**Background**

A supplier to tipper-body builders needs a truck hydraulic gear pump. It bolts to the gearbox's power take-off and feeds the single-acting ram under the body. The driver must raise, hold and lower the body from the cab by air. About 3,000 are needed a year.

**Goals**

- Deliver at least 170 l/min at 1,800 rpm, and run up to 2,200 rpm.
- Work at up to 150 bar and stand peaks of 220 bar.
- Let the fitter set the opening pressure of the overload protection anywhere from 130 to 155 bar.
- Last 8,000 lifts of half a minute at 140 bar and 1,500 rpm.
- Shift fully on 6 bar of air (8 bar at most), and go to hold if the air fails.
- In hold, lose no more than 100 ml/min from the ram line at 140 bar.
- At full tip, a cable from the body pulls rearward. It must stop the lift even with the air on, and must never lower the body.

**Constraints**

- Take-off: SAE B four-bolt face, pilot 101.6 mm, holes 14.3 mm on an 89.8 mm square. Spline of 13 teeth, 16/32 pitch, 30 degrees, ending 41 mm ahead of the face. Left-hand rotation, seen on the shaft.
- Lines: 1 1/4 NPT to the tank, carrying oil both ways; 1 NPT to the ram; a 1 NPT port for trucks with a separate return; 6 mm air tubes.
- A truck bracket, made to suit, carries the rear on M16 threads.
- Room: 420 mm behind the mounting face, 180 mm wide, 210 mm high. Mass at most 35 kg.
- Mineral oil up to 80 °C; mud and road salt outside.
- Factory cost at most 320 euros.
- The maker machines parts for truck hydraulics. Its vises open to 150 mm, and it has no cutter for 16/32 splines and won't buy one.

**Design reasoning**

## What a half-minute lift asks of the pump

1. **Displacement: 112 cc a turn.** 170 l/min at 1,800 rpm is 94 cc without leakage. I take 112 cc, which gives 202 l/min and leaves 16% for leakage and wear.
2. **Design pressure: 200 bar.** A relief valve set to 155 bar needs an estimated 40 bar more to pass full flow. At 200 bar the shaft takes 112 cc × 20 MPa / 2π = 357 N m, and the power at 1,800 rpm is 67 kW. I check the casing at 220 bar.

## Where the valve goes

3. **The tipping valve shares the rear bearing housing.** A separate valve needs a rear cover of about 46 mm: 36 for the bearing's bore and 10 of wall. The pump reaches 376 mm behind its face, so that would make 422 against 420. It also costs another casting and joint.
4. **Gears side by side, spool above.** A valve beside the gears makes the pump at least 200 wide, against 180. Upright gears make it at least 200 high instead of 186.
5. **The air cylinder lies forward over the gears.** On the rear face its 66 flange would reach 33 from the spool's axis, and the port threads start at 32.5. The rear end is also where the cable pulls.
6. **Ports 49 either side of the spool.** With 9 of iron outside each thread, the head is 149 wide. It goes in the 150 vise only if the foundry keeps it within 1 over size, which is still to be agreed.

## Gears, and bearings that just fit between them

7. **Ten teeth of module 5, 66.4 wide, on 50.8 centres.** 2π × 66.4 × (30.5² − 25.4² − 14.24²/12) = 112 cc. Twelve teeth of module 4.2 would need 77 of width. At 25 degrees and 0.1 shift, undercutting starts near ten teeth.
8. **Needle roller bearings 35 x 47 x 30.** Each gear is pushed aside by about 0.85 × 20 MPa × 61 × 66.4 = 69 kN, half on each bearing. The seats leave 3.8 of iron between them; bearings of 52 outside would overlap.
9. **Case-hardened 20MnCr5 shafts.** The standard spline fixes the weakest section: on its 18.6 root circle 357 N m gives 283 MPa of shear.
10. **Bronze thrust plates, 9.5 thick.** Oil behind them presses them to the gears. Six rubber strips divide each back into pockets, so that delivery pressure acts only over part of it. Total end play is 0.1.
11. **The shaft seal's room is drained.** A bronze ring behind the drive gear's front bearing throttles the oil, and a ball check lets it back to the suction side. The drive gear's rear pocket is drained too; full pressure there would push the shaft forward with π/4 × 35² × 20 = 19 kN.

## Holding 220 bar in iron

12. **Three GJL-300 castings.** The 35 kg limit allows iron, which is cheap to core with galleries and gives the spool a hard-wearing bore. The side walls are 14 thick at the rating-plate flats. If the whole pocket stood at 220 bar, they would carry 22 × 111.9 / 28 = 88 MPa of mean tension.
13. **Four M16 studs, grade 10.9.** The area inside the body seal is under 2 × 92 × 58 = 10,672 mm², so 220 bar parts the joint with at most 235 kN. At 270 N m the studs clamp with about 338 kN. Second nuts take the truck's bracket.
14. **Dowels that fit one way.** The rear pair lies on one side, so the suction chamber can only face the inlet.

## A spool that always comes back

15. **A 24.99 spool in a 25 bore, 12.7 of stroke each way.** Hold joins delivery to the tank side. Toward raise, the bypass shuts at 7 and the ram opens at 7.2, so the ram never meets the bypass. Toward lower, a taper opens from nothing at 7 to 93 mm² at full stroke.
16. **One captive spring centres it both ways.** It gives 209 N at hold and 291 N at full stroke. Where the bypass reopens it gives 254 N, against an estimated 85 N from the jets and 45 N of seal friction. 45 degree flanks in the necks turn the jets against the housing.
17. **An air piston in a 41 bore.** The weaker side has π/4 × (41² − 25²) = 829 mm², or 498 N at 6 bar. Spring, jets and seals together resist with an estimated 291 + 85 + 45 = 421 N at most.
18. **The cable pulls a slotted cap on the spool's stem.** A bracket stops the cap at hold, so the cable can't reach lower. The slot lets the driver lower while the cap stays.

## Setting the overload pressure

19. **A screw-in cartridge with an 11 seat.** Its spring gives 114 N/mm. At 11.5 of compression that is about 1,310 N on 95 mm², so it opens at 138 bar. Stops on the spring guide limit the setting to 117 to 157 bar; at 173, full flow at 1,800 rpm would take an estimated 216. Each spring is measured before the front of its guide's flange is faced, so that the inward stop holds for stiff springs too: they need a flange thicker than the 3.15 drawn.

## Making 3,000 a year

- Housings: sand cast, the valve housing with cored galleries, then machined with related bores in one set-up; the spool's bore is honed.
- Gears: forged, turned, hobbed, case-hardened and ground. The nearest stock hob cuts the spline, thinned to size.
- Thrust plates: cast bronze, milled and lapped.
- Spool: 42CrMo4, hardened, nickel-plated, then ground to suit its bore with 0.01 of clearance.
- Relief parts, piston, cup and rings: turned.
- Air cylinder: A356, gravity die cast, with a slide for the bore.
- Stop bracket: 5 mm plate, cut and bent.
- Bought: bearings, seals, dowels, studs, fasteners, circlips and elbows.

## Assembly

1. Fit the checks, ring seal and bearings in the front cover, then the front plate with its strips.
2. Insert both gears. Add the gear housing with dowels and body seals.
3. Add the rear plate, then the valve housing with its bearings, ring seals and rear spool seal. Fit studs and nuts, and tighten crosswise.
4. Fit shaft seal, retainer, spacer and circlip.
5. Screw in the relief cartridge and return plug.
6. Insert the spool from the front; fit its stop washer, cap, pin and bracket.
7. Fit the front spool seal, cup, and piston with spring. Pin the piston, then add cylinder and elbows.
8. Test, set the relief valve and paint.

## Check against the brief

| Target | Verdict |
|---|---|
| 170 l/min at 1,800 rpm | To be tested; 202 before leakage |
| 2,200 rpm | To be tested |
| 150 bar, peaks 220 | To be tested; studs hold by calculation |
| Setting 130 to 155 bar | Met by calculation: 117 to 157 |
| 8,000 lifts (67 h) | Not met by calculation: with C about 49 kN, each bearing's L10 is 118 h, but the four together reach only 118 / 4^(8/9) = 34 h. Stronger bearings are needed, and then to be tested |
| Full shift at 6 bar | To be tested; 498 N against an estimated 421. At 8 bar the cylinder's wall, 1.8 thick beside the screws, carries 0.8 × 22 / 1.8 = 10 MPa there, far below A356's yield |
| Hold if air fails | To be tested; the spring exceeds estimated resistance |
| 100 ml/min in hold | To be tested; with 0.02 of clearance, two lands, 5.8 long without their grooves, would pass about 190 at 80 °C and 0.010 Pa s. The spool's 0.01 cuts that to an eighth: 190 / 8 = 24 when centred, and 2.5 × 24 = 60 when it lies against one side. Whether so close a spool sticks is also to be tested |
| Cable stops the lift, never lowers | Never lowers: met by the cap's stop. Stopping against the air: to be tested |
| Take-off, oil and air lines, rear bracket | Met in their sizes; the spline's fit, cut with the nearest stock hob, is to be tested; for a separate return the fitter must also add a sleeve in the inlet |
| 420 x 180 x 210 | Met: 378 with the screw out, 160, 186 |
| 35 kg | Met: 31 |
| Oil to 80 °C, mud, salt | To be tested; nitrile seals, painted castings |
| 320 euros | Not costed, which must be done before release, with both added valves and the stronger bearings; the shared housing, iron, standard bearings and stock hob serve it |

Trade-offs, three of which need a change:

- The bearings are too weak. At a steady 150 bar and 1,500 rpm, each one's L10 is only about 94 h. The 8,000 lifts need a C of about 60 kN, so longer or full-complement bearings must be worked out.
- There is no load check. With the take-off out, raise must not be selected under a load. A check valve in the delivery passage, ahead of the spool, must keep the ram from driving the pump backward; its pressure loss has to be worked out.
- If the driver keeps the air on at full tip, the cable only shuts the ram line, and the pump runs on its relief valve until the air is vented. That heats the oil with about 67 kW, so the cable must also trip a three-way valve that shuts off and vents the raise air only, at extra cost. It must trip before the ram line shuts, 5.5 into the cap's travel, as the body then stops pulling; the linkage for that has to be worked out.
- At the top setting, full flow at 1,800 rpm takes an estimated 200 bar, and more at higher speed. The fitter should stay within 155.
- The shaft seal may see an estimated 3.8 bar, so it is a type rated for 5.

The model below still lacks the check valve, the air valve, the stronger bearings and the inlet's sleeve. All but the sleeve hold up release, the valves for safety.

design.py (build123d, millimetres) builds the pieces and their assembly, and ends with product, the parts list, where each made piece names the folder of its shop programs. Its other words: bodies: what moves as one, the first standing still; joins: how the copies of a body hold; joints: a tree, each at 0 in the pose drawn; after: joints that move first; holds_by: the pair that keeps a setting, or hand, or load; stops: copies that meet at the end of a range; couples: gears, screws, belts and cables; followers: pushed along until they touch; springs: their two ends; order: each copy with the way it comes from, and how far; show: about six seconds of the product at work; stands: false if it is held, hung or bolted down; mounted: what a wall, door or bench holds; comes_out: pulls right out; pushed: stays until it is moved on; part_of: the larger machine; yearly: how many are made in a year; spec: the ratings, loads, sizes and flows of such a product. Part 1 of 2:

FILE: design.py
"""Truck dump pump, 112 cc a turn, left-hand, with tipping valve, relief valve and air shift."""
from functools import cache
from math import acos, cos, degrees, hypot, pi, radians, sin, sqrt, tan

from build123d import *


# Pieces are built along their own Z, which points to the rear of the pump; Y is up, X is to the right as seen from the rear.
DRAFT = 1.1
LEAN = tan(radians(DRAFT))
CAST_R = 2.5
STOCK = 4
EDGE = 0.5
SKIN_EDGE = 0.3  # the break where a machined face meets the cast skin
FIT = 0.1
CORD, CORD_W, CORD_DEPTH, SLIDING_DEPTH = 2.5, 3.3, 2, 2.2  # O-ring and its groove, which is deeper where the ring slides

# Gears
CENTRES = 50.8
DRIVE_X, IDLER_X = -CENTRES / 2, CENTRES / 2
GEARS = [(DRIVE_X, 0), (IDLER_X, 0)]
MODULE, TEETH, PRESSURE_ANGLE, SHIFT, BACKLASH, GEAR_W = 5, 10, 25, 0.1, 0.15, 66.4
GEAR_D = MODULE * (TEETH + 2 + 2 * SHIFT)
JOURNAL_D, JOURNAL_L, IDLER_JOURNAL_L, UNDERCUT_D, UNDERCUT_W, UNDERCUT_R = 34.99, 43, 37, 33, 4, 1.5
SHAFT_D, SHAFT_STEP = 32, (44, 48)  # the shaft seal's seat, and the cone from it up to the journal
SPLINE_TEETH, SPLINE_MODULE, SPLINE_ANGLE, SPLINE_BACKLASH = 13, 25.4 / 16, 30, 0.06  # SAE B spline, ANSI B92.1 16/32 pitch, side fit
SPLINE_D, SPLINE_ROOT, SPLINE_L, SHAFT_OUT = 22.2, 18.6, 35.5, 41
SPLINE_NECK, RUN_OUT_R = 19.2, 15  # the teeth end in a ramp, and the gaps run out in a neck that stands above their roots
SPLINE_END = [(SPLINE_D / 2, SPLINE_L - SHAFT_OUT - 2.5), (SPLINE_NECK / 2, SPLINE_L - SHAFT_OUT)]
FLARE = [(SPLINE_NECK / 2, -2.5), (14.8, 5), (SHAFT_D / 2, 7)]
FLARE_R, CENTRE_D = 8, 8

# Bearings RNA 6906, ring seals and thrust plates
BEARING_D, BEARING_SEAT, BEARING_BORE, BEARING_L, BEARING_OUT = 47, 46.97, 35.03, 30, 3.5
RING_D, RING_BORE, RING_L = 46.94, 35.06, 6
SEAT_DEPTH, CLEAR_D, CLEAR_DEPTH = BEARING_L - BEARING_OUT + RING_L, 38, 36
PLATE_D, PLATE_T, PLATE_BORE, WAIST_R, END_PLAY = 61, 9.5, UNDERCUT_D + 2 * UNDERCUT_R, 6, 0.1
WAIST_ANGLE = 180 - degrees(acos(CENTRES / (PLATE_D + 2 * WAIST_R)))
RECESS_D, RECESS_DEPTH = 47.05, 4
STRIP_L, STRIP_W, STRIP_H, SLOT_W, SLOT_DEPTH, STRIP_ANGLE, STRIP_PITCH = 7.3, 3, 3, 4.2, 2.6, 55, 17  # a strip is a little longer than the gap that it shuts
STRIP_R = (RECESS_D + PLATE_D) / 4
STRIPS = [(0, side * STRIP_PITCH / 2, 0) for side in (1, -1)] + [
    (a * (IDLER_X + STRIP_R * cos(radians(STRIP_ANGLE))), b * STRIP_R * sin(radians(STRIP_ANGLE)), a * b * STRIP_ANGLE) for a in (1, -1) for b in (1, -1)]
SPILL_W, SPILL_Y, SPILL_DEPTH, SPILL_R = 12, 6.2, 2.5, 3

# Body: a quarter of its outline as corners (x, y, radius)
OUTLINE = [(74.8, 0, 70), (73.3, 15, 22), (62.5, 29, 14), (61.4, 63, 16.5), (27, 58.5, 30), (0, 62, 80)]
STUD_PITCH, STUD_D, STUD_L, STUD_HOLE, STUD_OUT = 90.4, 16, 200, 16.5, 3
STUD_WASHER_T, NUT_H, WASHER_H = 2.5, 14.8, 3
STUDS = [(a * STUD_PITCH / 2, b * STUD_PITCH / 2) for a, b in ((1, 1), (-1, 1), (-1, -1), (1, -1))]
DOWEL_D, DOWEL_L, DOWEL_PRESS, DOWEL_SLIP, DOWEL_DEPTH, DOWEL_X, DOWEL_Y = 8, 24, 7.99, 8.02, 13, 29.5, 49
# The rear pair lies on one side, so that the suction chamber can only face the inlet
FRONT_DOWELS, REAR_DOWELS = [(DOWEL_X, DOWEL_Y), (-DOWEL_X, -DOWEL_Y)], [(DOWEL_X, DOWEL_Y), (DOWEL_X, -DOWEL_Y)]

# Front cover; Z = 0 is the mounting face
FLANGE, FLANGE_T, FLANGE_R = 119, 16, 11
BOLT_PITCH, BOLT_D, PILOT_D, PILOT_H = 89.8, 14.25, 101.57, 6.35  # SAE B four-bolt face, with the short pilot of a dump pump
BOLTS = [(DRIVE_X + a * BOLT_PITCH / 2, b * BOLT_PITCH / 2) for a, b in ((1, 1), (-1, 1), (-1, -1), (1, -1))]
NECK_D, BOSS_D, BOSS_Z, LUG_Z, WEB_Z, COVER_L = 89, 58, 46, 56, 67, 87
LUGS = OUTLINE[:4] + [(*OUTLINE[4][:2], 13), (26, 36, 8), (0, 35.5, 50)]
SPANNER_D, SPANNER_Z, NOTCH_W, NOTCH_Z = 43, 37, 20, 40
MOUTH_D, MOUTH_Z, CLIP_D, CLIP_BORE, CLIP_T = 72, 24, 75, 67.4, 2.5
SPACER_Z, SPACER_L, SPACER_BORE, RETAINER_L, RETAINER_BORE = 1, 19, 61, 8, 40
SEAL_D, SEAL_L, SEAL_Z, DRAIN_Z = 52, 8, 28, (39, 47)
SEAL_SEAT = [(SEAL_D + 1.6, MOUTH_Z), (SEAL_D, MOUTH_Z + 2.5), (SEAL_D, SEAL_Z + SEAL_L)]
CHECKS = [(0, 22.5), (0, -22.5)]
CHECK_M, CHECK_PITCH, CHECK_D, CHECK_L, CHECK_THREAD, CHECK_DEPTH, CHECK_TAP = 12, 1.5, 10, 19, 8, 20, 11
CHECK_SEAT, CHECK_BORE, CHECK_SEAT_Z, CHECK_BALL, CHECK_PIN, CHECK_PIN_Z, CHECK_SLOT, CHECK_DRAIN = 4.5, 7.5, 2, 6, 2, 9.5, 2, 5
CHECK_PIN_HOLE = CHECK_PIN - 0.02
CHECK_Z, BALL_Z = COVER_L - CHECK_DEPTH, CHECK_SEAT_Z + sqrt(CHECK_BALL ** 2 - CHECK_SEAT ** 2) / 2
CHECK_OUTSIDE = [(CHECK_D, 0), (CHECK_D, CHECK_L - CHECK_THREAD), (CHECK_M, CHECK_L - CHECK_THREAD + 1)]
CHECK_LIFT = CHECK_PIN_Z - BALL_Z - (CHECK_BALL + CHECK_PIN) / 2

# Gear housing; Z = 0 is its front face
HOUSING_L = GEAR_W + 2 * PLATE_T + END_PLAY
GEAR_Z = COVER_L + PLATE_T + END_PLAY / 2
POCKET_D, CHAMBER_Y = GEAR_D + FIT, 24
SEAL_PATH, SEAL_CORD, GROOVE_W, GROOVE_DEPTH = [(92, 0, 35), (0, 58, 19)], 2.6, 4, 2.1
PAD_X, PAD_L, PAD_RAMP, PAD_R = 70, 40, 4, 3

# Valve housing; Z = 0 is its front face
PORT_X = 49
VALVE_L, SPOOL_Y, HEAD_R, STEP_X, STEP_R, WEB_X, COLUMN_W, AXIS_H = 112, 95.3, 25.5, 37, 12, 52, 56, 63.5
NUT_Z, NUT_SEAT, BULGE_Z, BULGE_H = 33, 31, 46, 42
INLET_Y, INLET_D, OUTLET_Y, OUTLET_D = -35, 30, 33, 26
# NPT ports: major diameter half-way down the hand-tight length, pitch, tap drill. The 1 in 16 taper is drawn plain at that diameter
NPT_1_8, NPT_1, NPT_1_14 = (10.1, 0.941, 8.9), (32.9, 2.209, 30.05), (41.65, 2.209, 38.8)
PORT_THREAD, PORT_DEPTH, PASSAGE_D, BLEED_X, BLEED_D = 19, 23, 24, -15, 6
SLEEVE_D, SLEEVE_Z = 36, 60  # seat in the inlet for the three-line sleeve, which shuts the window from the sump
AIR_TAP, BRACKET_TAP, TAP_ROOM, BREAK_IN = 15.5, 12.5, 3, 4
BYPASS, DELIVERY, WORK, RETURN, SUMP, WINDOW, LEG = (20, 35), (41, 54), (61, 83), (90, 100), (68, 95), (68, 85), (60, 88)  # galleries
GALLERY_D, ARM_W, DELIVERY_W, SUMP_W, SUMP_Y, RETURN_Y = 36, 22, 34, 42, (12, 68), 56
LEG_PATH = [(0, 50, 3), (-21, 50, 3), (-21, 67, 10), (-32, 78, 10), (-54, 83, 6), (-54, 102, 6), (-28, 102, 6), (-25.5, 85, 15), (-9.5, 69, 15), (0, 68, 3)]
# The edges that the spool works on are cored with stock, and cut back in the bore: Z, and the way into the gallery
CONTROL_D, CONTROL_STOCK, CONTROL_EDGES = 31, 1.5, [(DELIVERY[0], 1), (DELIVERY[1], -1), (WORK[0], 1), (WORK[1], -1), (RETURN[0], 1)]
SPOOL_BORE, CUP_SEAT, CUP_PILOT, PLUG_LENGTH, PLUG_IN = 25, 45.5, 1.5, 21, 17
GLAND_D, GLAND_Z = SPOOL_BORE + 2 * SLIDING_DEPTH, (CUP_PILOT, 104)  # the front O-ring goes in after the spool, and the spacer cup keeps it
VALVE_Z = COVER_L + HOUSING_L
REAR_Z = VALVE_Z + VALVE_L

# Spool, at hold; Z = 0 is the valve housing's front face
STROKE, SPOOL_D, SPOOL_NECK = 12.7, 24.99, 14
SHUT, OVERLAP = 7, 0.2  # toward raise, the middle land shuts the bypass before it opens the ram
NECKS = [(18.5, DELIVERY[0] + SHUT), (DELIVERY[1] + SHUT + OVERLAP, RETURN[0] - STROKE)]
THROTTLE = [(22.5, NECKS[1][1]), (SPOOL_D, WORK[1])]  # a taper on the rear land meters the lowering
# A 45 degree flank in each neck throws the jet against the housing, so that it can't hold the spool against spring or air
RIDGE_D, RIDGE_Z = 19, (30.5, 32)
RIDGE = [(RIDGE_D, RIDGE_Z[0]), (RIDGE_D, RIDGE_Z[1]), (SPOOL_NECK, RIDGE_Z[1] + (RIDGE_D - SPOOL_NECK) / 2)]
NECK_CONE = [(SPOOL_NECK, NECKS[1][1] - (THROTTLE[0][0] - SPOOL_NECK) / 2), THROTTLE[0]]
BALANCE_D, BALANCE_W, BALANCE_Z = 24.2, 0.6, (50, 52.5, 55.5, 58.5, 85, 87.5)  # grooves that even out the pressure round the lands
TANG_W, TANG_L, EYE_D, EYE_Z, SPOOL_FRONT, AIR_GROOVE = 14.2, 24, 12.7, -90.5, -101, -28
WASHER_D, WASHER_T, TAIL_D, SNAP_T, SNAP_GROOVE = 34, 2, 22, 1.2, 21
STOP_WASHER = WASHER_D, TAIL_D + 0.3, WASHER_T
TAIL_Z = VALVE_L + STROKE
SNAP_Z = TAIL_Z + WASHER_T
TAIL_LEAD = [(SPOOL_D, TAIL_Z - 2), (23.8, TAIL_Z)]  # lead-in for the rear O-ring
STEM_Z, STEM_D, STEM_END, STOP_PIN, STOP_PIN_L, STOP_PIN_Z = VALVE_L + 17.5, 12, VALVE_L + 44.5, 5, 18, VALVE_L + 38.5

# Tipping stop; the cap starts CAP_Z behind the valve housing
CAP_Z, CAP_D, CAP_L, CAP_BORE, CAP_DEPTH, CAP_FLANGE, CAP_FLANGE_T, CAP_TANG, CAP_EYE = 31.5, 18.5, 44, 12.8, 27.5, 27, 3, 16, 8
CAP_PIN_Z, CAP_SLOT, CAP_SLOT_L = STOP_PIN_Z - VALVE_L - CAP_Z, STOP_PIN + 0.8, STROKE + 0.6
BRACKET_T, BRACKET_R, BRACKET_DROP, BRACKET_TOP, FOOT_W, FOOT_TOP, WALL_W, WALL_CORNER = 5, 5, 28, 14, 66, -9, 44, 5
BRACKET_SCREW, BRACKET_SCREW_L, BRACKET_SCREWS, BRACKET_HOLE, SCREW_WASHER_T = (6, 1, 5), 16, [(27.5, -17), (-27.5, -17)], 6.6, 1.6

# Relief cartridge; Z = 0 is the valve housing's rear face
RELIEF_M, RELIEF_PITCH, RELIEF_AF, RELIEF_L = 36, 2, 46, 68
NOSE_D, NOSE_BORE, NOSE_Z, NOSE_GROOVE, WAIST_Z, THREAD_Z = 21.96, 22, -55, -51, -28, -17
RELIEF_NECK, RELIEF_GLAND, RELIEF_GLAND_L = 33, 37.8, 4.2
LEAD_INS = [(NOSE_BORE, SUMP[0], 1.8), (RELIEF_GLAND, VALVE_L, 0.8)]  # in the housing, for the O-rings: bore, mouth, depth
SEAT_D, SEAT_Z, CHAMBER_D, CROSS_D, CROSS_Z, SPRING_BORE, SPRING_FLOOR = 11, -41, 16, 8, -36, 26, -20
PLUG_M, PLUG_PITCH, PLUG_THREAD, PLUG_AF, PLUG_L, ADJUSTER_M, ADJUSTER_L = 30, 1.5, 11, 36, 12, 12, 35
POPPET_TIP, POPPET_D, POPPET_ANGLE, GUIDE_D, SPIGOT_D, LIFT = 6, 13, 60, 25.9, 14.4, 4.5  # the cone is blunt, so that the jet pulls little on it
COLLAR_Z, COLLAR_T, VENT_D, VENT_Z, DAMPER_D = -19, 5, 4, -24, 1.5
RELIEF_SPRING = {"wire": 5, "outer": 25, "active_coils": 7, "free_length": 67.5, "fitted_length": 56}
ADJUSTER_PITCH, SETTING = 1.75, (1.6, 1.75)  # set to open at 138 bar; the guide's flange stops at 157 bar going in and at 117 bar going out
PLUG_NECK, PLUG_NECK_L, GUIDE_GROOVE, GUIDE_FLANGE, PLUG_CORE, STEP_Z = 27.7, 3, 2, 28.2, 28.4, 51.5
RELIEF_OUTSIDE = [(NOSE_D - 2, NOSE_Z), (NOSE_D, NOSE_Z + 2), (NOSE_D, WAIST_Z), (RELIEF_NECK, WAIST_Z + 6), (RELIEF_NECK, THREAD_Z), (RELIEF_M, THREAD_Z + 1.5), (RELIEF_M, 0)]
RELIEF_INSIDE = [(SPRING_BORE, SPRING_FLOOR), (SPRING_BORE, STEP_Z - 1.5), (SPRING_BORE + 1, STEP_Z), (PLUG_CORE, STEP_Z), (PLUG_CORE, RELIEF_L)]
POPPET = [(d, SEAT_Z + (d - SEAT_D) / 2 / tan(radians(POPPET_ANGLE))) for d in (POPPET_TIP, POPPET_D)]
GUIDE_Z = COLLAR_Z + COLLAR_T + RELIEF_SPRING["fitted_length"]
GUIDE_FLANGE_Z, GUIDE_L = STEP_Z + SETTING[0] - GUIDE_Z, RELIEF_L - PLUG_THREAD + 1 - SETTING[1] - GUIDE_Z
SPIGOT_L = (RELIEF_SPRING["fitted_length"] - LIFT) / 2

# Air shift; its Z points forward from the valve housing's front face
AIR_L, AIR_D, AIR_NOSE_D, AIR_STEP, AIR_R = 120, 49, 46, (66, 71), 3
AIR_FLANGE, AIR_FLANGE_T, AIR_FLANGE_R, AIR_SEAT = (66, 52), 11.5, 7, 10
AIR_SCREW, AIR_SCREW_L, AIR_SCREW_HEAD, AIR_WASHER_T = (7.94, 1.411, 6.6), 25.4, 11.9, 2.4  # 5/16-18
AIR_SCREWS = [(a * 26, b * 16.5) for a, b in ((1, 1), (-1, 1), (-1, -1), (1, -1))]
AIR_PORTS, AIR_BOSS_D, AIR_BOSS_X, RIB_W, RIB_X = (41, 100), 15, 32, 10, 28
AIR_BORE, SPRING_ROOM, AIR_SHOULDER, AIR_GLAND, AIR_GLAND_L, AIR_CLAMP = 41, 44, 60, 49.2, 1.15, 5
AIR_INSIDE = [(AIR_GLAND, 0), (AIR_GLAND, AIR_GLAND_L), (CUP_SEAT, AIR_GLAND_L), (CUP_SEAT, AIR_CLAMP), (SPRING_ROOM, AIR_CLAMP), (SPRING_ROOM, AIR_SHOULDER),
              (AIR_BORE + 0.8, AIR_SHOULDER), (AIR_BORE, AIR_SHOULDER + 1.5), (AIR_BORE, AIR_L - 5.5)]
AIR_STOCK = 1.5
AIR_CORE = [(SPRING_ROOM - 2, -AIR_STOCK), (AIR_BORE - 2, AIR_SHOULDER), (AIR_BORE - 4.5, AIR_L - 5), (AIR_BORE - 7, AIR_L - 4)]
AIR_HOLE, AIR_SPOT, AIR_RELIEF = 8.4, 12.4, 20
CUP_D, CUP_L, CUP_FLOOR, CUP_BORE, CUP_HOLE, SEAT_T, SKIRT_RING = 43.8, 19.5, 3, 38, 25.4, 2, 1.5
CUP_PLAY = 0.2  # end play, so that the cylinder's flange seats on the housing and never on the cup; the spring keeps the cup in its recess
CUP_COLLAR_D, CUP_COLLAR_L = CUP_SEAT - 0.06, CUP_PILOT + AIR_CLAMP - CUP_PLAY  # caught between housing and cylinder, the collar centres one on the other
CUP_END, SKIRT_END = CUP_L - CUP_PILOT, CUP_FLOOR - CUP_PILOT + STROKE
PISTON_D, PISTON_BORE, PISTON_LAND, PISTON_GROOVE, SKIRT_D, SKIRT_GROOVE = 40.7, 25.05, (71.5, 80), 74.2, 30, 29
PISTON_HEAD, PISTON_FLATS, CLEVIS_D, CLEVIS_HEAD, CLEVIS_GROOVE = 35, 29, 12.6, 16, 9
SPRING_SEAT = SPRING_ROOM - 0.3, SKIRT_D + 0.3, SEAT_T
CLEVIS_HEAD_T, CLEVIS_L, CLEVIS_GROOVE_Z, E_CLIP_T = 1.5, 32, PISTON_FLATS + 0.2, 1.1
ELBOW_HEX, ELBOW_Z, ELBOW_TOP, ELBOW_BORE, TUBE_D, COLLET_D = 6, 22, 12.5, 4, 6, 8
CENTRING_SPRING = {"wire": 3.5, "outer": 42.5, "active_coils": 4, "free_length": 70.5, "fitted_length": AIR_SHOULDER - CUP_END - 2 * SEAT_T}


def rounded(corners):
    """A face from its corners (x, y, radius)."""
    with BuildSketch() as sketch:
        with BuildLine():
            FilletPolyline([c[:2] for c in corners], radius=[c[2] for c in corners], close=True)
        make_face()
    return sketch.sketch


def doubled(half):
    return half + [(-x, y, r) for x, y, r in half[::-1] if x]


def mirrored(quarter):
    """A face from the corners of its first quarter."""
    half = doubled(quarter)
    return rounded(half + [(x, -y, r) for x, y, r in half[::-1] if y])


def rod(d, start, end, places=((0, 0),), mode=Mode.ADD):
    with Locations(*[(x, y, (start + end) / 2) for x, y in places]):
        Cylinder(d / 2, abs(end - start), mode=mode)


def bore(d, start, end, places=((0, 0),)):
    rod(d, start, end, places, Mode.SUBTRACT)


def lead_in(d, z, way, places, mode=Mode.SUBTRACT):
    """Breaks the mouth of a bore that goes from z along way."""
    with Locations(*[(x, y, z) for x, y in places]):
        Cone(d / 2 + (1 + way) * EDGE, d / 2 + (1 - way) * EDGE, 2 * EDGE, mode=mode)


def groove(root_d, start, width):
    add(Pos(0, 0, start) * (Solid.make_cylinder(root_d, width) - Solid.make_cylinder(root_d / 2, width)), mode=Mode.SUBTRACT)


def cross_hole(d, z, rotation=0):
    with Locations(Location((0, 0, z), (0, 0, rotation))):
        Cylinder(d / 2, 100, rotation=(0, 90, 0), mode=Mode.SUBTRACT)


def flats(width, start, end):
    with Locations(*[(side * (width / 2 + 10), 0, (start + end) / 2) for side in (1, -1)]):
        Box(20, 60, abs(end - start), mode=Mode.SUBTRACT)


def half_section(*points):
    """The section of a turned piece from its points (diameter, z)."""
    return Face(Wire.make_polygon([(d / 2, 0, z) for d, z in points]))


def hexagon_chamfer(af, z, way):
    """The points (diameter, z) of the 30 degree chamfer on a hexagon's end."""
    return [(af - 1, z), (af * 1.2, z + way * (af * 0.1 + 0.5) * tan(radians(30)))]


def hexagon(af, start, end):
    with BuildPart() as bar:
        with BuildSketch(Plane.XY.offset(start)):
            RegularPolygon(af / 2, 6, major_radius=False)
        extrude(amount=end - start)
        revolve(half_section((0, start), *hexagon_chamfer(af, start, 1), *hexagon_chamfer(af, end, -1)[::-1], (0, end)), Axis.Z, mode=Mode.INTERSECT)
    return bar.part


def rims(part, *circles):
    """The round edges of a turned piece that lie at (diameter, z)."""
    return [e for e in part.edges().filter_by(GeomType.CIRCLE) if any(abs(2 * e.radius - d) + abs(e.arc_center.Z - z) < 1e-3 for d, z in circles)]


def outlines(part, *stations):
    """The outer edges of the machined faces that lie at these Z."""
    return [e for f in part.faces().filter_by(Plane.XY) if any(abs(f.center().Z - z) < 1e-3 for z in stations) for e in f.outer_wire().edges()]


def slab(face, front, back, across, radius=CAST_R):
    """A cast block between two stations. Its ends lean away from the parting, as drawn on the plane across, and are rounded."""
    with BuildPart() as block:
        extrude(Pos(0, 0, front) * face.face(), back - front, (0, 0, 1))
        with BuildSketch(across):
            Polygon((0, front), (100, front + 100 * LEAN), (100, back - 100 * LEAN), (0, back), (-100, back - 100 * LEAN), (-100, front + 100 * LEAN), align=None)
        extrude(amount=200, both=True, mode=Mode.INTERSECT)
        if radius:
            ends = [e for f in block.faces() if abs(f.normal_at().Z) > 0.9 for e in f.edges()]
            fillet([e for e in ends if ends.count(e) == 1], radius)
    return block.part


@cache
def front_cover_casting():
    """Parted through both gear axes."""
    half, neck, pilot = FLANGE / 2, NECK_D / 2, PILOT_D / 2 + 2
    with BuildPart() as casting:
        add(slab(mirrored(OUTLINE), WEB_Z - 1, COVER_L + STOCK, Plane.YZ))
        add(slab(mirrored(LUGS), LUG_Z - 1, COVER_L, Plane.YZ))
        with Locations((DRIVE_X, 0)):
            add(slab(mirrored([(half + 0.6, 0, 200), (half - 0.6, half, FLANGE_R)]), -STOCK, FLANGE_T + 0.5, Plane.YZ, 1.5))
            add(slab(Face(Wire.make_circle(pilot)), -PILOT_H - 3.5, 1, Plane.YZ, 0))
        with BuildSketch(Plane.XZ.shift_origin((DRIVE_X, 0, 0))):
            with BuildLine():
                FilletPolyline((0, FLANGE_T - 1), (pilot + 0.5, FLANGE_T - 1), (neck, FLANGE_T + 1), (neck, LUG_Z - 2),
                               (neck + 2.5, LUG_Z + 1), (neck + 2.5, WEB_Z + 5), (0, WEB_Z + 5), radius=[0, 0, 4, 4, 0, 0, 0], close=True)
            make_face()
        revolve(axis=Axis((DRIVE_X, 0, 0), (0, 0, 1)))
        with BuildSketch(Plane.XZ.shift_origin((IDLER_X, 0, 0))):
            with BuildLine():
                FilletPolyline((0, BOSS_Z - 0.7), (BOSS_D / 2, BOSS_Z), (BOSS_D / 2 + 1, LUG_Z - 1.5), (BOSS_D / 2 + 5, LUG_Z + 1), (0, LUG_Z + 1), radius=[0, 3, 3, 0, 0], close=True)
            make_face()
        revolve(axis=Axis((IDLER_X, 0, 0), (0, 0, 1)))
        # Room for a spanner behind the flange, and for the stud ends over the neck
        with Locations(*[(x, y, FLANGE_T + 3) for x, y in BOLTS]):
            Cone(SPANNER_D / 2 - 3, SPANNER_D / 2, SPANNER_Z - FLANGE_T - 3, align=(Align.CENTER, Align.CENTER, Align.MIN), mode=Mode.SUBTRACT)
        for side in (1, -1):
            with BuildSketch(Plane(origin=(-STUD_PITCH / 2, side * (STUD_PITCH - NOTCH_W + 2) / 2, (NOTCH_Z + LUG_Z) / 2), x_dir=(1, 0, 0), z_dir=(0, side, 0))):
                RectangleRounded(NOTCH_W, LUG_Z - NOTCH_Z - 1, 2)
            extrude(amount=NOTCH_W, taper=-2, mode=Mode.SUBTRACT)
    return casting.part


@cache
def front_cover_core():
    """The shaft's bore and the drain chamber behind the shaft seal."""
    with BuildPart() as core:
        for d, start, end in ((MOUTH_D - 5, -35, MOUTH_Z - 3), (SEAL_D - 5, 0, DRAIN_Z[1]), (CLEAR_D - 5, 0, COVER_L + 30)):
            rod(d, start, end, GEARS[:1])
        add(slab(rounded([(4, CHECKS[0][1] + 5, 5), (DRIVE_X - 12, 20, 10), (DRIVE_X - 12, -20, 10), (4, CHECKS[1][1] - 5, 5), (5, 0, 20)]), *DRAIN_Z, Plane.YZ, 2))
    return core.part


def make_front_cover():
    drive, idler = GEARS[:1], GEARS[1:]
    with BuildPart() as cover:
        add(front_cover_casting())
        add(front_cover_core(), mode=Mode.SUBTRACT)
        split(bisect_by=Plane.XY.offset(COVER_L), keep=Keep.BOTTOM)
        with BuildSketch(Plane.XY.shift_origin((DRIVE_X, 0, 0))):
            Circle(FLANGE)
            Circle(PILOT_D / 2, mode=Mode.SUBTRACT)
        extrude(amount=-20, mode=Mode.SUBTRACT)
        split(bisect_by=Plane.XY.offset(-PILOT_H), keep=Keep.TOP)
        bore(MOUTH_D, -PILOT_H, MOUTH_Z, drive)
        chamfer(rims(cover, (PILOT_D, -PILOT_H), (MOUTH_D, -PILOT_H)), 1)
        chamfer(outlines(cover, 0, COVER_L), SKIN_EDGE)
        with BuildPart(mode=Mode.SUBTRACT):
            rod(CLIP_D, SPACER_Z - CLIP_T - 0.15, SPACER_Z, drive)
            add(Pos(DRIVE_X, 0) * revolve(half_section((0, MOUTH_Z), *SEAL_SEAT, (0, SEAL_Z + SEAL_L)), Axis.Z, mode=Mode.PRIVATE))
            rod(BOLT_D, 0, FLANGE_T + 2, BOLTS)
            lead_in(BOLT_D, 0, 1, BOLTS, Mode.ADD)
            rod(BEARING_SEAT, COVER_L, COVER_L - SEAT_DEPTH, drive)
            rod(BEARING_SEAT, COVER_L, COVER_L - SEAT_DEPTH + RING_L, idler)
            lead_in(BEARING_SEAT, COVER_L, -1, GEARS, Mode.ADD)
            rod(CLEAR_D, COVER_L, DRAIN_Z[1] - 1, drive)
            rod(CLEAR_D, COVER_L, COVER_L - CLEAR_DEPTH + RING_L, idler)
            rod(STUD_D, COVER_L, LUG_Z - 1, STUDS)
            rod(DOWEL_SLIP, COVER_L, COVER_L - DOWEL_DEPTH, FRONT_DOWELS)
            rod(CHECK_M, COVER_L, COVER_L - CHECK_TAP, CHECKS)
            rod(CHECK_M - CHECK_PITCH, COVER_L, COVER_L - CHECK_DEPTH, CHECKS)
            rod(CHECK_DRAIN, COVER_L, DRAIN_Z[1] - 2, CHECKS)
    return cover.part


@cache
def gear_housing_casting():
    with BuildPart() as casting:
        add(slab(mirrored(OUTLINE), -STOCK, HOUSING_L + STOCK, Plane.YZ))
        # A flat for the rating plate on each side, drafted both ways
        for side in (1, -1):
            with BuildSketch(Plane.XZ.shift_origin((side * PAD_X, 0, HOUSING_L / 2))) as pad:
                Polygon((0, -PAD_L / 2), (side * 2 * PAD_RAMP, -PAD_L / 2 - PAD_RAMP), (side * 2 * PAD_RAMP, PAD_L / 2 + PAD_RAMP), (0, PAD_L / 2), align=None)
                fillet([v for v in pad.vertices() if v.X == 0], PAD_R)
            for way in (1, -1):
                extrude(pad.sketch, STUD_PITCH / 2, (-side * 2 * LEAN, way, 0), mode=Mode.SUBTRACT)
    return casting.part


def gear_pocket(d):
    """Both gear bores, with the suction chamber below the mesh and the delivery chamber above it."""
    with BuildSketch() as pocket:
        with Locations(*GEARS):
            Circle(d / 2)
        with Locations((0, (INLET_Y + CHAMBER_Y) / 2)):
            SlotCenterToCenter(CHAMBER_Y - INLET_Y, INLET_D, rotation=90)
    return pocket.sketch


def seal_band(width):
    with BuildSketch() as band:
        add(offset(mirrored(SEAL_PATH), width / 2, mode=Mode.PRIVATE))
        add(offset(mirrored(SEAL_PATH), -width / 2, mode=Mode.PRIVATE), mode=Mode.SUBTRACT)
    return band.sketch


def make_gear_housing():
    with BuildPart() as housing:
        add(gear_housing_casting())
        split(bisect_by=Plane.XY, keep=Keep.TOP)
        split(bisect_by=Plane.XY.offset(HOUSING_L), keep=Keep.BOTTOM)
        chamfer(outlines(housing, 0, HOUSING_L), SKIN_EDGE)
        extrude(gear_pocket(POCKET_D), HOUSING_L, (0, 0, 1), mode=Mode.SUBTRACT)
        with BuildSketch(Plane.XY, Plane.XY.offset(HOUSING_L - GROOVE_DEPTH)):
            add(seal_band(GROOVE_W))
        extrude(amount=GROOVE_DEPTH, dir=(0, 0, 1), mode=Mode.SUBTRACT)
        bore(STUD_HOLE, 0, HOUSING_L, STUDS)
        for face, way, dowels in ((0, 1, FRONT_DOWELS), (HOUSING_L, -1, REAR_DOWELS)):
            bore(DOWEL_PRESS, face, face + way * DOWEL_DEPTH, dowels)
        lead_in(POCKET_D, 0, 1, GEARS)
        lead_in(POCKET_D, HOUSING_L, -1, GEARS)
    return housing.part


@cache
def valve_housing_casting():
    """Parted upright, through spool, relief valve and inlet."""
    def head(x, side, r):
        return x, SPOOL_Y + side * (HEAD_R + (PORT_X + HEAD_R - abs(x)) * LEAN), r

    wide, column = PORT_X + HEAD_R, COLUMN_W / 2
    lobe = [head(wide, -1, HEAD_R - 0.5), head(wide, 1, HEAD_R - 0.5)]
    rear = doubled([(0, -AXIS_H, 30), (column, column * LEAN - AXIS_H, column - 2), head(column, -1, 6), *lobe, head(0, 1, 100)])
    front = [head(STEP_X, -1, 1), head(STEP_X, 1, STEP_R), head(0, 1, 100), *[(-x, y, r) for x, y, r in lobe[::-1]], head(0, -1, 100)]
    plate = mirrored(OUTLINE[:3] + [(OUTLINE[3][0], AXIS_H - 2.5, OUTLINE[3][2]), (0, AXIS_H - 1, 100)])
    with BuildSketch() as foot:
        add(plate)
        Polygon((-WEB_X, 50), (STEP_X, 50), (STEP_X, SPOOL_Y), (-WEB_X, SPOOL_Y), align=None)
        fillet([v for v in foot.vertices() if 55 < v.Y < 65 and v.X in (STEP_X, -WEB_X)], 4)
    with BuildPart() as bulge:
        add(slab(mirrored(OUTLINE[:2] + [(*OUTLINE[2][:2], 5)]), NUT_Z - 15, BULGE_Z + 1.5, Plane.XZ))
        with BuildSketch(Plane.YZ):
            add(rounded(doubled([(BULGE_H / 2 + 12, NUT_Z - 10, 0), (BULGE_H / 2, BULGE_Z + 2.5, 6)])))
        extrude(amount=80, both=True, taper=DRAFT * 1.2, mode=Mode.INTERSECT)
    with BuildPart() as casting:
        add(slab(rounded(rear), NUT_Z, VALVE_L + STOCK, Plane.XZ))
        add(slab(rounded(front), -STOCK, BULGE_Z, Plane.XZ, 0))
        add(slab(foot.sketch, -STOCK, NUT_Z + 3, Plane.XZ, 0))
        add(bulge.part)
        fillet([e for e in casting.edges() if abs(e.center().X) > STEP_X and e.center().Y < SPOOL_Y and e.length > column and e.is_interior], 3)
    return casting.part


@cache
def valve_housing_core():
    """Suction passage, delivery passage and the four galleries that cross the spool."""
    r, arm, sump = GALLERY_D / 2, ARM_W / 2, SUMP_W / 2
    top, low = SPOOL_Y + r, SPOOL_Y - r

    def sideways(way):
        return [(-way * r, low, r - 2), (-way * r, top, r - 2), (way * 8, top, 12), (way * r, SPOOL_Y + arm, 6), (way * (PORT_X + 5), SPOOL_Y + arm - 1, 8),
                (way * (PORT_X + 5), SPOOL_Y - arm + 1, 8), (way * r, SPOOL_Y - arm, 6), (way * 8, low, 12)]

    def downward(bottom, half, corner):
        return doubled([(half, bottom, corner), (half, low - 8, 8), (r, low + 4, 8), (r, top, r - 1)])

    with BuildPart() as core:
        rod(SPOOL_BORE - 5, -30, VALVE_L + 30, [(0, SPOOL_Y)])
        rod(INLET_D, -30, VALVE_L + 30, [(0, INLET_Y)])
        rod(OUTLET_D, -30, DELIVERY[0] + BREAK_IN, [(0, OUTLET_Y)])
        add(slab(rounded(sideways(-1)), *BYPASS, Plane.XZ))
        add(slab(rounded(downward(OUTLET_Y - DELIVERY_W / 2, DELIVERY_W / 2, 16)), DELIVERY[0] + CONTROL_STOCK, DELIVERY[1] - CONTROL_STOCK, Plane.XZ))
        add(slab(rounded(sideways(1)), WORK[0] + CONTROL_STOCK, WORK[1] - CONTROL_STOCK, Plane.XZ))
        add(slab(rounded(downward(RETURN_Y, r - 3, 8)), RETURN[0] + CONTROL_STOCK, RETURN[1], Plane.XZ))
        # The sump lies round the relief cartridge; a leg joins it to the return port and the bypass, a window to the inlet
        add(slab(rounded(doubled([(sump, y, 12) for y in SUMP_Y])), SUMP[0] + 1, SUMP[1], Plane.XZ))
        add(slab(rounded(LEG_PATH), *LEG, Plane.XZ))
        add(slab(rounded(doubled([(sump + 0.5, INLET_Y - sump, sump - 1), (sump + 0.5, OUTLET_Y + sump, 12)])), *WINDOW, Plane.XZ))
    return core.part


def make_valve_housing():
    spool, inlet, relief, ports = [(0, SPOOL_Y)], [(0, INLET_Y)], [(0, OUTLET_Y)], [(PORT_X, SPOOL_Y), (-PORT_X, SPOOL_Y)]
    with BuildPart() as housing:
        add(valve_housing_casting())
        add(valve_housing_core(), mode=Mode.SUBTRACT)
        split(bisect_by=Plane.XY, keep=Keep.TOP)
        split(bisect_by=Plane.XY.offset(VALVE_L), keep=Keep.BOTTOM)
        chamfer(outlines(housing, 0, VALVE_L), SKIN_EDGE)
        with BuildPart(mode=Mode.SUBTRACT):
            rod(BEARING_SEAT, 0, SEAT_DEPTH, GEARS)
            lead_in(BEARING_SEAT, 0, 1, GEARS, Mode.ADD)
            rod(CLEAR_D, 0, CLEAR_DEPTH, GEARS)
            # Only the drive gear's pocket is drained: the idler has the same pressure on both ends
            rod(BLEED_D, 0, SUMP[0] + BREAK_IN, [(BLEED_X, 0)])
            rod(STUD_HOLE, 0, NUT_Z, STUDS)
            rod(DOWEL_SLIP, 0, DOWEL_DEPTH, REAR_DOWELS)
            rod(NUT_SEAT, NUT_Z, VALVE_L, STUDS)
            rod(SPOOL_BORE, 0, VALVE_L, spool)
            rod(CUP_SEAT, 0, CUP_PILOT, spool)
            lead_in(GLAND_D, CUP_PILOT, 1, spool, Mode.ADD)
            for z in GLAND_Z:
                rod(GLAND_D, z, z + CORD_W, spool)
            for z, way in CONTROL_EDGES:
                rod(CONTROL_D, z, z + way * CORD_W, spool)
            for d, depth in ((AIR_SCREW[0], AIR_TAP), (AIR_SCREW[2], AIR_TAP + TAP_ROOM)):
                rod(d, 0, depth, [(x, SPOOL_Y + y) for x, y in AIR_SCREWS])
            for d, depth in ((BRACKET_SCREW[0], BRACKET_TAP), (BRACKET_SCREW[2], BRACKET_TAP + TAP_ROOM)):
                rod(d, VALVE_L, VALVE_L - depth, [(x, SPOOL_Y + y) for x, y in BRACKET_SCREWS])
            # Inlet 1 1/4 NPT; ram port and return port 1 NPT
            for (d, _, drill), places in ((NPT_1_14, inlet), (NPT_1, ports)):
                rod(d, VALVE_L, VALVE_L - PORT_THREAD, places)
                rod(drill, VALVE_L, VALVE_L - PORT_DEPTH, places)
                lead_in(d, VALVE_L, -1, places, Mode.ADD)
            rod(SLEEVE_D, VALVE_L, SLEEVE_Z, inlet)
            rod(PASSAGE_D, VALVE_L, WORK[0] + BREAK_IN, ports[:1])
            rod(PASSAGE_D, VALVE_L, BYPASS[0] + BREAK_IN, ports[1:])
            rod(RELIEF_GLAND, VALVE_L, VALVE_L - RELIEF_GLAND_L, relief)
            rod(RELIEF_M, VALVE_L, SUMP[1] - 2, relief)
            rod(NOSE_BORE, VALVE_L, DELIVERY[1] - BREAK_IN, relief)
            for d, z, lead in LEAD_INS:
                with Locations((0, OUTLET_Y, z - lead)):
                    Cone(d / 2, d / 2 + 2 * lead * tan(radians(30)), 2 * lead, align=(Align.CENTER, Align.CENTER, Align.MIN))
    return housing.part


def tooth_gap(module, teeth, angle, root_d, tip_d, backlash, shift=0):
    """The gap between two involute teeth, along X."""
    pitch_r, alpha = module * teeth / 2, radians(angle)
    base_r, tip_r = pitch_r * cos(alpha), tip_d / 2 + 0.3
    first = max(base_r, root_d / 2)
    flank = []
    for k in range(8):
        r = first + (tip_r - first) * (k / 7) ** 1.5
        roll = acos(base_r / r)
        half = (pi / 2 - 2 * shift * tan(alpha)) / teeth + backlash / 2 / pitch_r - (tan(alpha) - alpha) + tan(roll) - roll
        flank.append((r * cos(half), r * sin(half)))
    with BuildSketch() as gap:
        with BuildLine():
            Spline(flank)
            Polyline(flank[-1], (tip_r, flank[-1][1]), (tip_r, 0))
            foot = Vector(flank[0]).normalized() * root_d / 2
            if first > root_d / 2:
                foot = Vector(root_d / 2, 0).rotate(Axis.Z, 2)
                TangentArc(flank[0], foot, tangent=-Vector(flank[0]))
            RadiusArc(foot, (root_d / 2, 0), root_d / 2)
            mirror(about=Plane.XZ)
        make_face()
    return gap.face()


def gear_shaft(front):
    """A gear with its journals; Z = 0 is the gear's front face."""
    rear, gap = GEAR_W + JOURNAL_L, tooth_gap(MODULE, TEETH, PRESSURE_ANGLE, GEAR_D - 4.5 * MODULE, GEAR_D, BACKLASH, SHIFT)
    with BuildPart() as gear:
        rod(GEAR_D, 0, GEAR_W)
        with BuildSketch():
            with PolarLocations(0, TEETH, 180 / TEETH):
                add(gap)
        extrude(amount=GEAR_W, mode=Mode.SUBTRACT)
        for face, way, end in ((0, -1, front), (GEAR_W, 1, rear)):
            rod(JOURNAL_D, face, end)
            with BuildSketch(Plane.XZ.shift_origin((UNDERCUT_D / 2, 0, face + way * UNDERCUT_W / 2))):
                RectangleRounded(UNDERCUT_W, UNDERCUT_W, UNDERCUT_R, align=(Align.MIN, Align.CENTER))
            revolve(axis=Axis.Z, mode=Mode.SUBTRACT)
        chamfer(rims(gear, (JOURNAL_D, rear)), 1)
        centre_hole(rear, -1)
    return gear.part


def centre_hole(z, way):
    revolve(half_section((0, z), (CENTRE_D, z), (0, z + way * CENTRE_D / 2 / tan(radians(30)))), Axis.Z, mode=Mode.SUBTRACT)


def make_drive_gear():
    gap = tooth_gap(SPLINE_MODULE, SPLINE_TEETH, SPLINE_ANGLE, SPLINE_ROOT, SPLINE_D, SPLINE_BACKLASH)
    with BuildPart() as cut:
        extrude(gap, SPLINE_L, (0, 0, -1))
        revolve(gap, Axis((SPLINE_ROOT / 2 + RUN_OUT_R, 0, 0), (0, 1, 0)), 15)
    with BuildPart() as gear:
        with Locations((0, 0, GEAR_Z)):
            add(gear_shaft(SHAFT_STEP[1] - GEAR_Z))
        with BuildSketch(Plane.XZ):
            with BuildLine():
                Polyline(FLARE[1], FLARE[2], (SHAFT_D / 2, SHAFT_STEP[0]), (JOURNAL_D / 2, SHAFT_STEP[1]), (0, SHAFT_STEP[1]),
                         (0, -SHAFT_OUT), (SPLINE_D / 2 - 1, -SHAFT_OUT), (SPLINE_D / 2, 1 - SHAFT_OUT), *SPLINE_END, FLARE[0])
                RadiusArc(FLARE[0], FLARE[1], FLARE_R)
            make_face()
        revolve(axis=Axis.Z)
        centre_hole(-SHAFT_OUT, 1)
        with Locations((0, 0, SPLINE_L - SHAFT_OUT)), PolarLocations(0, SPLINE_TEETH):
            add(cut.part, mode=Mode.SUBTRACT)
    return gear.part


def make_idler_gear():
    with BuildPart() as gear:
        add(gear_shaft(-IDLER_JOURNAL_L))
        chamfer(rims(gear, (JOURNAL_D, -IDLER_JOURNAL_L)), 1)
        centre_hole(-IDLER_JOURNAL_L, 1)
    return gear.part


def plate_outline():
    with BuildSketch() as outline:
        with BuildLine():
            rim = CenterArc(GEARS[1], PLATE_D / 2, -WAIST_ANGLE, 2 * WAIST_ANGLE)
            waist = RadiusArc(rim @ 1, (-(rim @ 1).X, (rim @ 1).Y), WAIST_R)
            mirror(rim, Plane.YZ)
            mirror(waist, Plane.XZ)
        make_face()
    return outline.sketch


def make_thrust_plate():
    """Z = 0 is the back."""
    with BuildPart() as plate:
        extrude(plate_outline(), PLATE_T, (0, 0, 1))
        bore(PLATE_BORE, 0, PLATE_T, GEARS)
        bore(RECESS_D, 0, RECESS_DEPTH, GEARS)
        with BuildSketch():
            for x, y, turn in STRIPS:
                with Locations((x, y)):
                    Rectangle(STRIP_L + 2 * SLOT_W, SLOT_W, turn)
        extrude(amount=SLOT_DEPTH, mode=Mode.SUBTRACT)
        # Grooves that let trapped oil out of the mesh
        with BuildSketch(Plane.XY.offset(PLATE_T)):
            with GridLocations(0, 2 * SPILL_Y + 30, 1, 2):
                RectangleRounded(SPILL_W, 30, SPILL_R)
        extrude(amount=-SPILL_DEPTH, mode=Mode.SUBTRACT)
    return plate.part


def make_pocket_seal():
    with BuildPart() as strip:
        Box(STRIP_L, STRIP_W, STRIP_H)
    return strip.part


def ring(outside, inside, length, edge=0):
    with BuildPart() as part:
        rod(outside, 0, length)
        bore(inside, 0, length)
        if edge:
            chamfer(part.edges().filter_by(GeomType.CIRCLE), edge)
    return part.part


def make_ring_seal():
    return ring(RING_D, RING_BORE, RING_L, EDGE)


def make_spacer():
    return ring(MOUTH_D - FIT, SPACER_BORE, SPACER_L, EDGE)


def make_seal_retainer():
    flange = MOUTH_Z - SPACER_Z - SPACER_L
    with BuildPart() as retainer:
        rod(MOUTH_D - FIT, 0, flange)
        rod(SEAL_D - 4 * FIT, flange, RETAINER_L)
        bore(RETAINER_BORE, 0, RETAINER_L)
        chamfer(rims(retainer, (MOUTH_D - FIT, 0), (MOUTH_D - FIT, flange), (SEAL_D - 4 * FIT, RETAINER_L), (RETAINER_BORE, 0)), EDGE)
    return retainer.part


def make_check_body():
    with BuildPart() as body:
        revolve(half_section((0, 0), *CHECK_OUTSIDE, (CHECK_M, CHECK_L), (0, CHECK_L)), Axis.Z)
        chamfer(rims(body, (CHECK_M, CHECK_L)), 1)
        bore(CHECK_SEAT, 0, CHECK_L)
        bore(CHECK_BORE, CHECK_SEAT_Z, CHECK_L)
        cross_hole(CHECK_PIN_HOLE, CHECK_PIN_Z)
        with Locations((0, 0, CHECK_L)):
            Box(CHECK_SLOT, CHECK_M, 2 * CHECK_SLOT, mode=Mode.SUBTRACT)
    return body.part


def make_spool():
    with BuildPart() as spool:
        rod(SPOOL_D, SPOOL_FRONT, NECKS[1][1])
        revolve(half_section((0, NECKS[1][1]), *THROTTLE, *TAIL_LEAD, (0, TAIL_Z)), Axis.Z)
        rod(TAIL_D, TAIL_Z, STEM_Z)
        rod(STEM_D, STEM_Z, STEM_END)
        chamfer(rims(spool, (SPOOL_D, SPOOL_FRONT), (STEM_D, STEM_END)), 1)
        chamfer(rims(spool, (TAIL_D, STEM_Z)), EDGE)
        for start, end in NECKS:
            groove(SPOOL_NECK, start, end - start)
        for flank in (RIDGE, NECK_CONE):
            revolve(half_section((0, flank[0][1]), *flank, (0, flank[-1][1])), Axis.Z)
        for z in BALANCE_Z:
            groove(BALANCE_D, z, BALANCE_W)
        groove(SPOOL_BORE - 2 * CORD_DEPTH, AIR_GROOVE, CORD_W)
        groove(SNAP_GROOVE, SNAP_Z, SNAP_T + 0.1)
        flats(TANG_W, SPOOL_FRONT, SPOOL_FRONT + TANG_L)
        cross_hole(EYE_D, EYE_Z)
        cross_hole(STOP_PIN, STOP_PIN_Z)
    return spool.part


def make_stop_washer():
    return ring(*STOP_WASHER)


def make_stop_cap():
    """Its slot lets the spool go back to lower while the cap stays against the bracket."""
    with BuildPart() as cap:
        rod(CAP_FLANGE, 0, CAP_FLANGE_T)
        rod(CAP_D, 0, CAP_L)
        chamfer(rims(cap, (CAP_D, CAP_L), (CAP_FLANGE, 0)), 1)
        bore(CAP_BORE, 0, CAP_DEPTH)
        flats(TANG_W, CAP_L - CAP_TANG, CAP_L)
        cross_hole(CAP_EYE, CAP_L - CAP_EYE)
        with BuildSketch(Plane.YZ):
            with Locations((0, CAP_PIN_Z + CAP_SLOT_L / 2)):
                SlotCenterToCenter(CAP_SLOT_L, CAP_SLOT, rotation=90)
        extrude(amount=CAP_D, both=True, mode=Mode.SUBTRACT)
    return cap.part


def make_stop_bracket():
    """Origin on the spool's axis at the rear face."""
    t, r, wall, low = BRACKET_T, BRACKET_R, CAP_Z + CAP_FLANGE_T, -BRACKET_DROP
    with BuildPart() as bracket:
        with BuildSketch(Plane.YZ):
            add(rounded([(FOOT_TOP, 0, 0), (low - t, 0, r + t), (low - t, wall + t, r + t), (BRACKET_TOP, wall + t, 0), (BRACKET_TOP, wall, 0), (low, wall, r), (low, t, r), (FOOT_TOP, t, 0)]))
        extrude(amount=FOOT_W / 2, both=True)
        with BuildSketch(Plane.XZ):
            add(rounded(doubled([(FOOT_W / 2, 0, 0), (FOOT_W / 2, t + r, 0), (WALL_W / 2, wall - r, 0), (WALL_W / 2, wall + t, 0)])))
        extrude(amount=FOOT_W, both=True, mode=Mode.INTERSECT)
        corners = bracket.edges().filter_by(Axis.Z).group_by(Axis.Y)
        chamfer(corners[-1], WALL_CORNER)
        bore(WASHER_D + 2, 0, t)
        bore(CAP_D + 1, wall, wall + t)
        bore(BRACKET_HOLE, 0, t, BRACKET_SCREWS)
    return bracket.part


def make_relief_body():
    with BuildPart() as body:
        add(hexagon(RELIEF_AF, 0, RELIEF_L))
        revolve(half_section((0, NOSE_Z), *RELIEF_OUTSIDE, (0, 0)), Axis.Z)
        groove(NOSE_BORE - 2 * CORD_DEPTH, NOSE_GROOVE, CORD_W)
        groove(RELIEF_NECK, -RELIEF_GLAND_L, RELIEF_GLAND_L)
        bore(SEAT_D, NOSE_Z, 0)
        bore(CHAMBER_D, SEAT_Z, 0)
        revolve(half_section((0, SPRING_FLOOR), *RELIEF_INSIDE, (0, RELIEF_L)), Axis.Z, mode=Mode.SUBTRACT)
        bore(PLUG_M, RELIEF_L - PLUG_THREAD, RELIEF_L)
        for turn in (0, 90):
            cross_hole(CROSS_D, CROSS_Z, turn)
        cross_hole(VENT_D, VENT_Z)
    return body.part


def make_relief_cap():
    """Z = 0 is its shoulder."""
    with BuildPart() as cap:
        add(hexagon(PLUG_AF, 0, PLUG_L))
        rod(PLUG_M, 1 - PLUG_THREAD, 0)
        chamfer(rims(cap, (PLUG_M, 1 - PLUG_THREAD)), 1)
        groove(PLUG_NECK, -PLUG_NECK_L, PLUG_NECK_L)
        bore(ADJUSTER_M, -PLUG_THREAD, PLUG_L)
    return cap.part

def make_poppet():
    with BuildPart() as poppet:
        revolve(half_section((0, POPPET[0][1]), *POPPET, (POPPET_D, COLLAR_Z), (0, COLLAR_Z)), Axis.Z)
        rod(GUIDE_D, COLLAR_Z, COLLAR_Z + COLLAR_T)
        rod(SPIGOT_D, COLLAR_Z, COLLAR_Z + COLLAR_T + SPIGOT_L)
        chamfer(rims(poppet, (SPIGOT_D, COLLAR_Z + COLLAR_T + SPIGOT_L)), 1)
        # The spring's room breathes through the stem, by a small hole that damps the poppet
        bore(VENT_D, VENT_Z - VENT_D, GUIDE_Z)
        cross_hole(DAMPER_D, VENT_Z)
    return poppet.part


def make_spring_guide():
    """Z = 0 is the spring's seat."""
    with BuildPart() as guide:
        rod(GUIDE_D, 0, GUIDE_L)
        rod(GUIDE_FLANGE, GUIDE_FLANGE_Z, GUIDE_L)
        rod(SPIGOT_D, -SPIGOT_L, 0)
        chamfer(rims(guide, (SPIGOT_D, -SPIGOT_L)), 1)
        groove(SPRING_BORE - 2 * CORD_DEPTH, GUIDE_GROOVE, CORD_W)
    return guide.part


def coil(spring):
    # A spring is drawn as the tube that its coils fill
    return ring(spring["outer"], spring["outer"] - 2 * spring["wire"], spring["fitted_length"])


def make_relief_spring():
    return coil(RELIEF_SPRING)


def make_centring_spring():
    return coil(CENTRING_SPRING)


@cache
def air_cylinder_casting():
    """Parted through its ribs and bosses; solid, as a slide has still to core it."""
    half_w, half_h, r, nose = AIR_FLANGE[0] / 2, AIR_FLANGE[1] / 2, AIR_D / 2, AIR_NOSE_D / 2
    with BuildPart() as casting:
        add(slab(mirrored([(half_w + 0.3, 0, 100), (half_w - 0.3, half_h, AIR_FLANGE_R)]), -AIR_STOCK, AIR_FLANGE_T + 0.3, Plane.YZ, 0.8))
        with BuildSketch(Plane.XZ):
            add(rounded([(0, 0, 0), (r, 0, 0), (r, AIR_STEP[0], 3), (nose, AIR_STEP[1], 3), (nose, AIR_L - 0.5, AIR_R), (0, AIR_L, 0)]))
        revolve(axis=Axis.Z)
        with Locations(*[(x, y, AIR_FLANGE_T + 1) for x, y in AIR_SCREWS]):
            Cone(AIR_SPOT / 2 + 0.8, AIR_SPOT / 2 + 0.6, AIR_RELIEF, align=(Align.CENTER, Align.CENTER, Align.MIN), mode=Mode.SUBTRACT)
        # A tapering rib on one side; on the other the port bosses and the rib that joins them
        with BuildSketch(Plane.XZ):
            Polygon((0, 1), (0, AIR_L - 6), (1 - nose, AIR_L - 6), (-half_w, AIR_FLANGE_T), (-half_w, 1), align=None)
            with Locations((RIB_X / 2, sum(AIR_PORTS) / 2)):
                Rectangle(RIB_X, AIR_PORTS[1] - AIR_PORTS[0])
        extrude(amount=RIB_W / 2, both=True, taper=3)
        for z in AIR_PORTS:
            with BuildSketch(Plane.XZ.shift_origin((0, 0, z))):
                add(rounded([(0, 0, 0), (AIR_BOSS_X + 0.2, 0, 0), (AIR_BOSS_X, AIR_BOSS_D / 2, 1), (0, AIR_BOSS_D / 2 + 1, 0)]))
            revolve(axis=Axis((0, 0, z), (1, 0, 0)))
        # Ribs and bosses blend into the barrel
        middles = {e: e.center() for e in casting.edges()}
        fillet([e for e, p in middles.items() if hypot(p.X, p.Y) < r + 0.1 and RIB_W / 2 - 0.1 < abs(p.Y) < RIB_W and p.Z > AIR_FLANGE_T + AIR_RELIEF + 2], 1.5)
    return casting.part


def make_air_cylinder():
    with BuildPart() as cylinder:
        add(air_cylinder_casting())
        split(bisect_by=Plane.XY, keep=Keep.TOP)
        revolve(half_section((0, 0), *AIR_INSIDE, (0, AIR_INSIDE[-1][1])), Axis.Z, mode=Mode.SUBTRACT)
        revolve(half_section((0, -AIR_STOCK), *AIR_CORE, (0, AIR_CORE[-1][1])), Axis.Z, mode=Mode.SUBTRACT)
        bore(AIR_HOLE, 0, AIR_SEAT, AIR_SCREWS)
        bore(AIR_SPOT, AIR_SEAT, AIR_SEAT + 5, AIR_SCREWS)
        with BuildSketch(Plane.YZ):
            with Locations(*[(0, z) for z in AIR_PORTS]):
                Circle(NPT_1_8[0] / 2)
        extrude(amount=AIR_BOSS_X + 1, mode=Mode.SUBTRACT)
    return cylinder.part


def make_piston():
    tail, head = SKIRT_END, -SPOOL_FRONT
    with BuildPart() as piston:
        rod(SKIRT_D, tail, AIR_SHOULDER)
        rod(PISTON_HEAD, AIR_SHOULDER, head)
        rod(PISTON_D, *PISTON_LAND)
        bore(PISTON_BORE, tail, head)
        chamfer(rims(piston, (PISTON_BORE, tail)), 1)
        chamfer(rims(piston, (PISTON_D, PISTON_LAND[0]), (PISTON_D, PISTON_LAND[1]), (PISTON_HEAD, head)), EDGE)
        groove(AIR_BORE - 2 * SLIDING_DEPTH, PISTON_GROOVE, CORD_W)
        groove(SKIRT_GROOVE, CUP_END - SKIRT_RING - 0.1, SKIRT_RING + 0.1)
        flats(PISTON_FLATS, PISTON_LAND[1], head)
        cross_hole(EYE_D, -EYE_Z)
    return piston.part


def make_clevis_pin():
    """Z = 0 is under its head."""
    with BuildPart() as pin:
        rod(CLEVIS_HEAD, -CLEVIS_HEAD_T, 0)
        rod(CLEVIS_D, 0, CLEVIS_L)
        chamfer(rims(pin, (CLEVIS_D, CLEVIS_L)), EDGE)
        groove(CLEVIS_GROOVE, CLEVIS_GROOVE_Z, E_CLIP_T + 0.05)
    return pin.part


def make_spring_seat():
    return ring(*SPRING_SEAT)
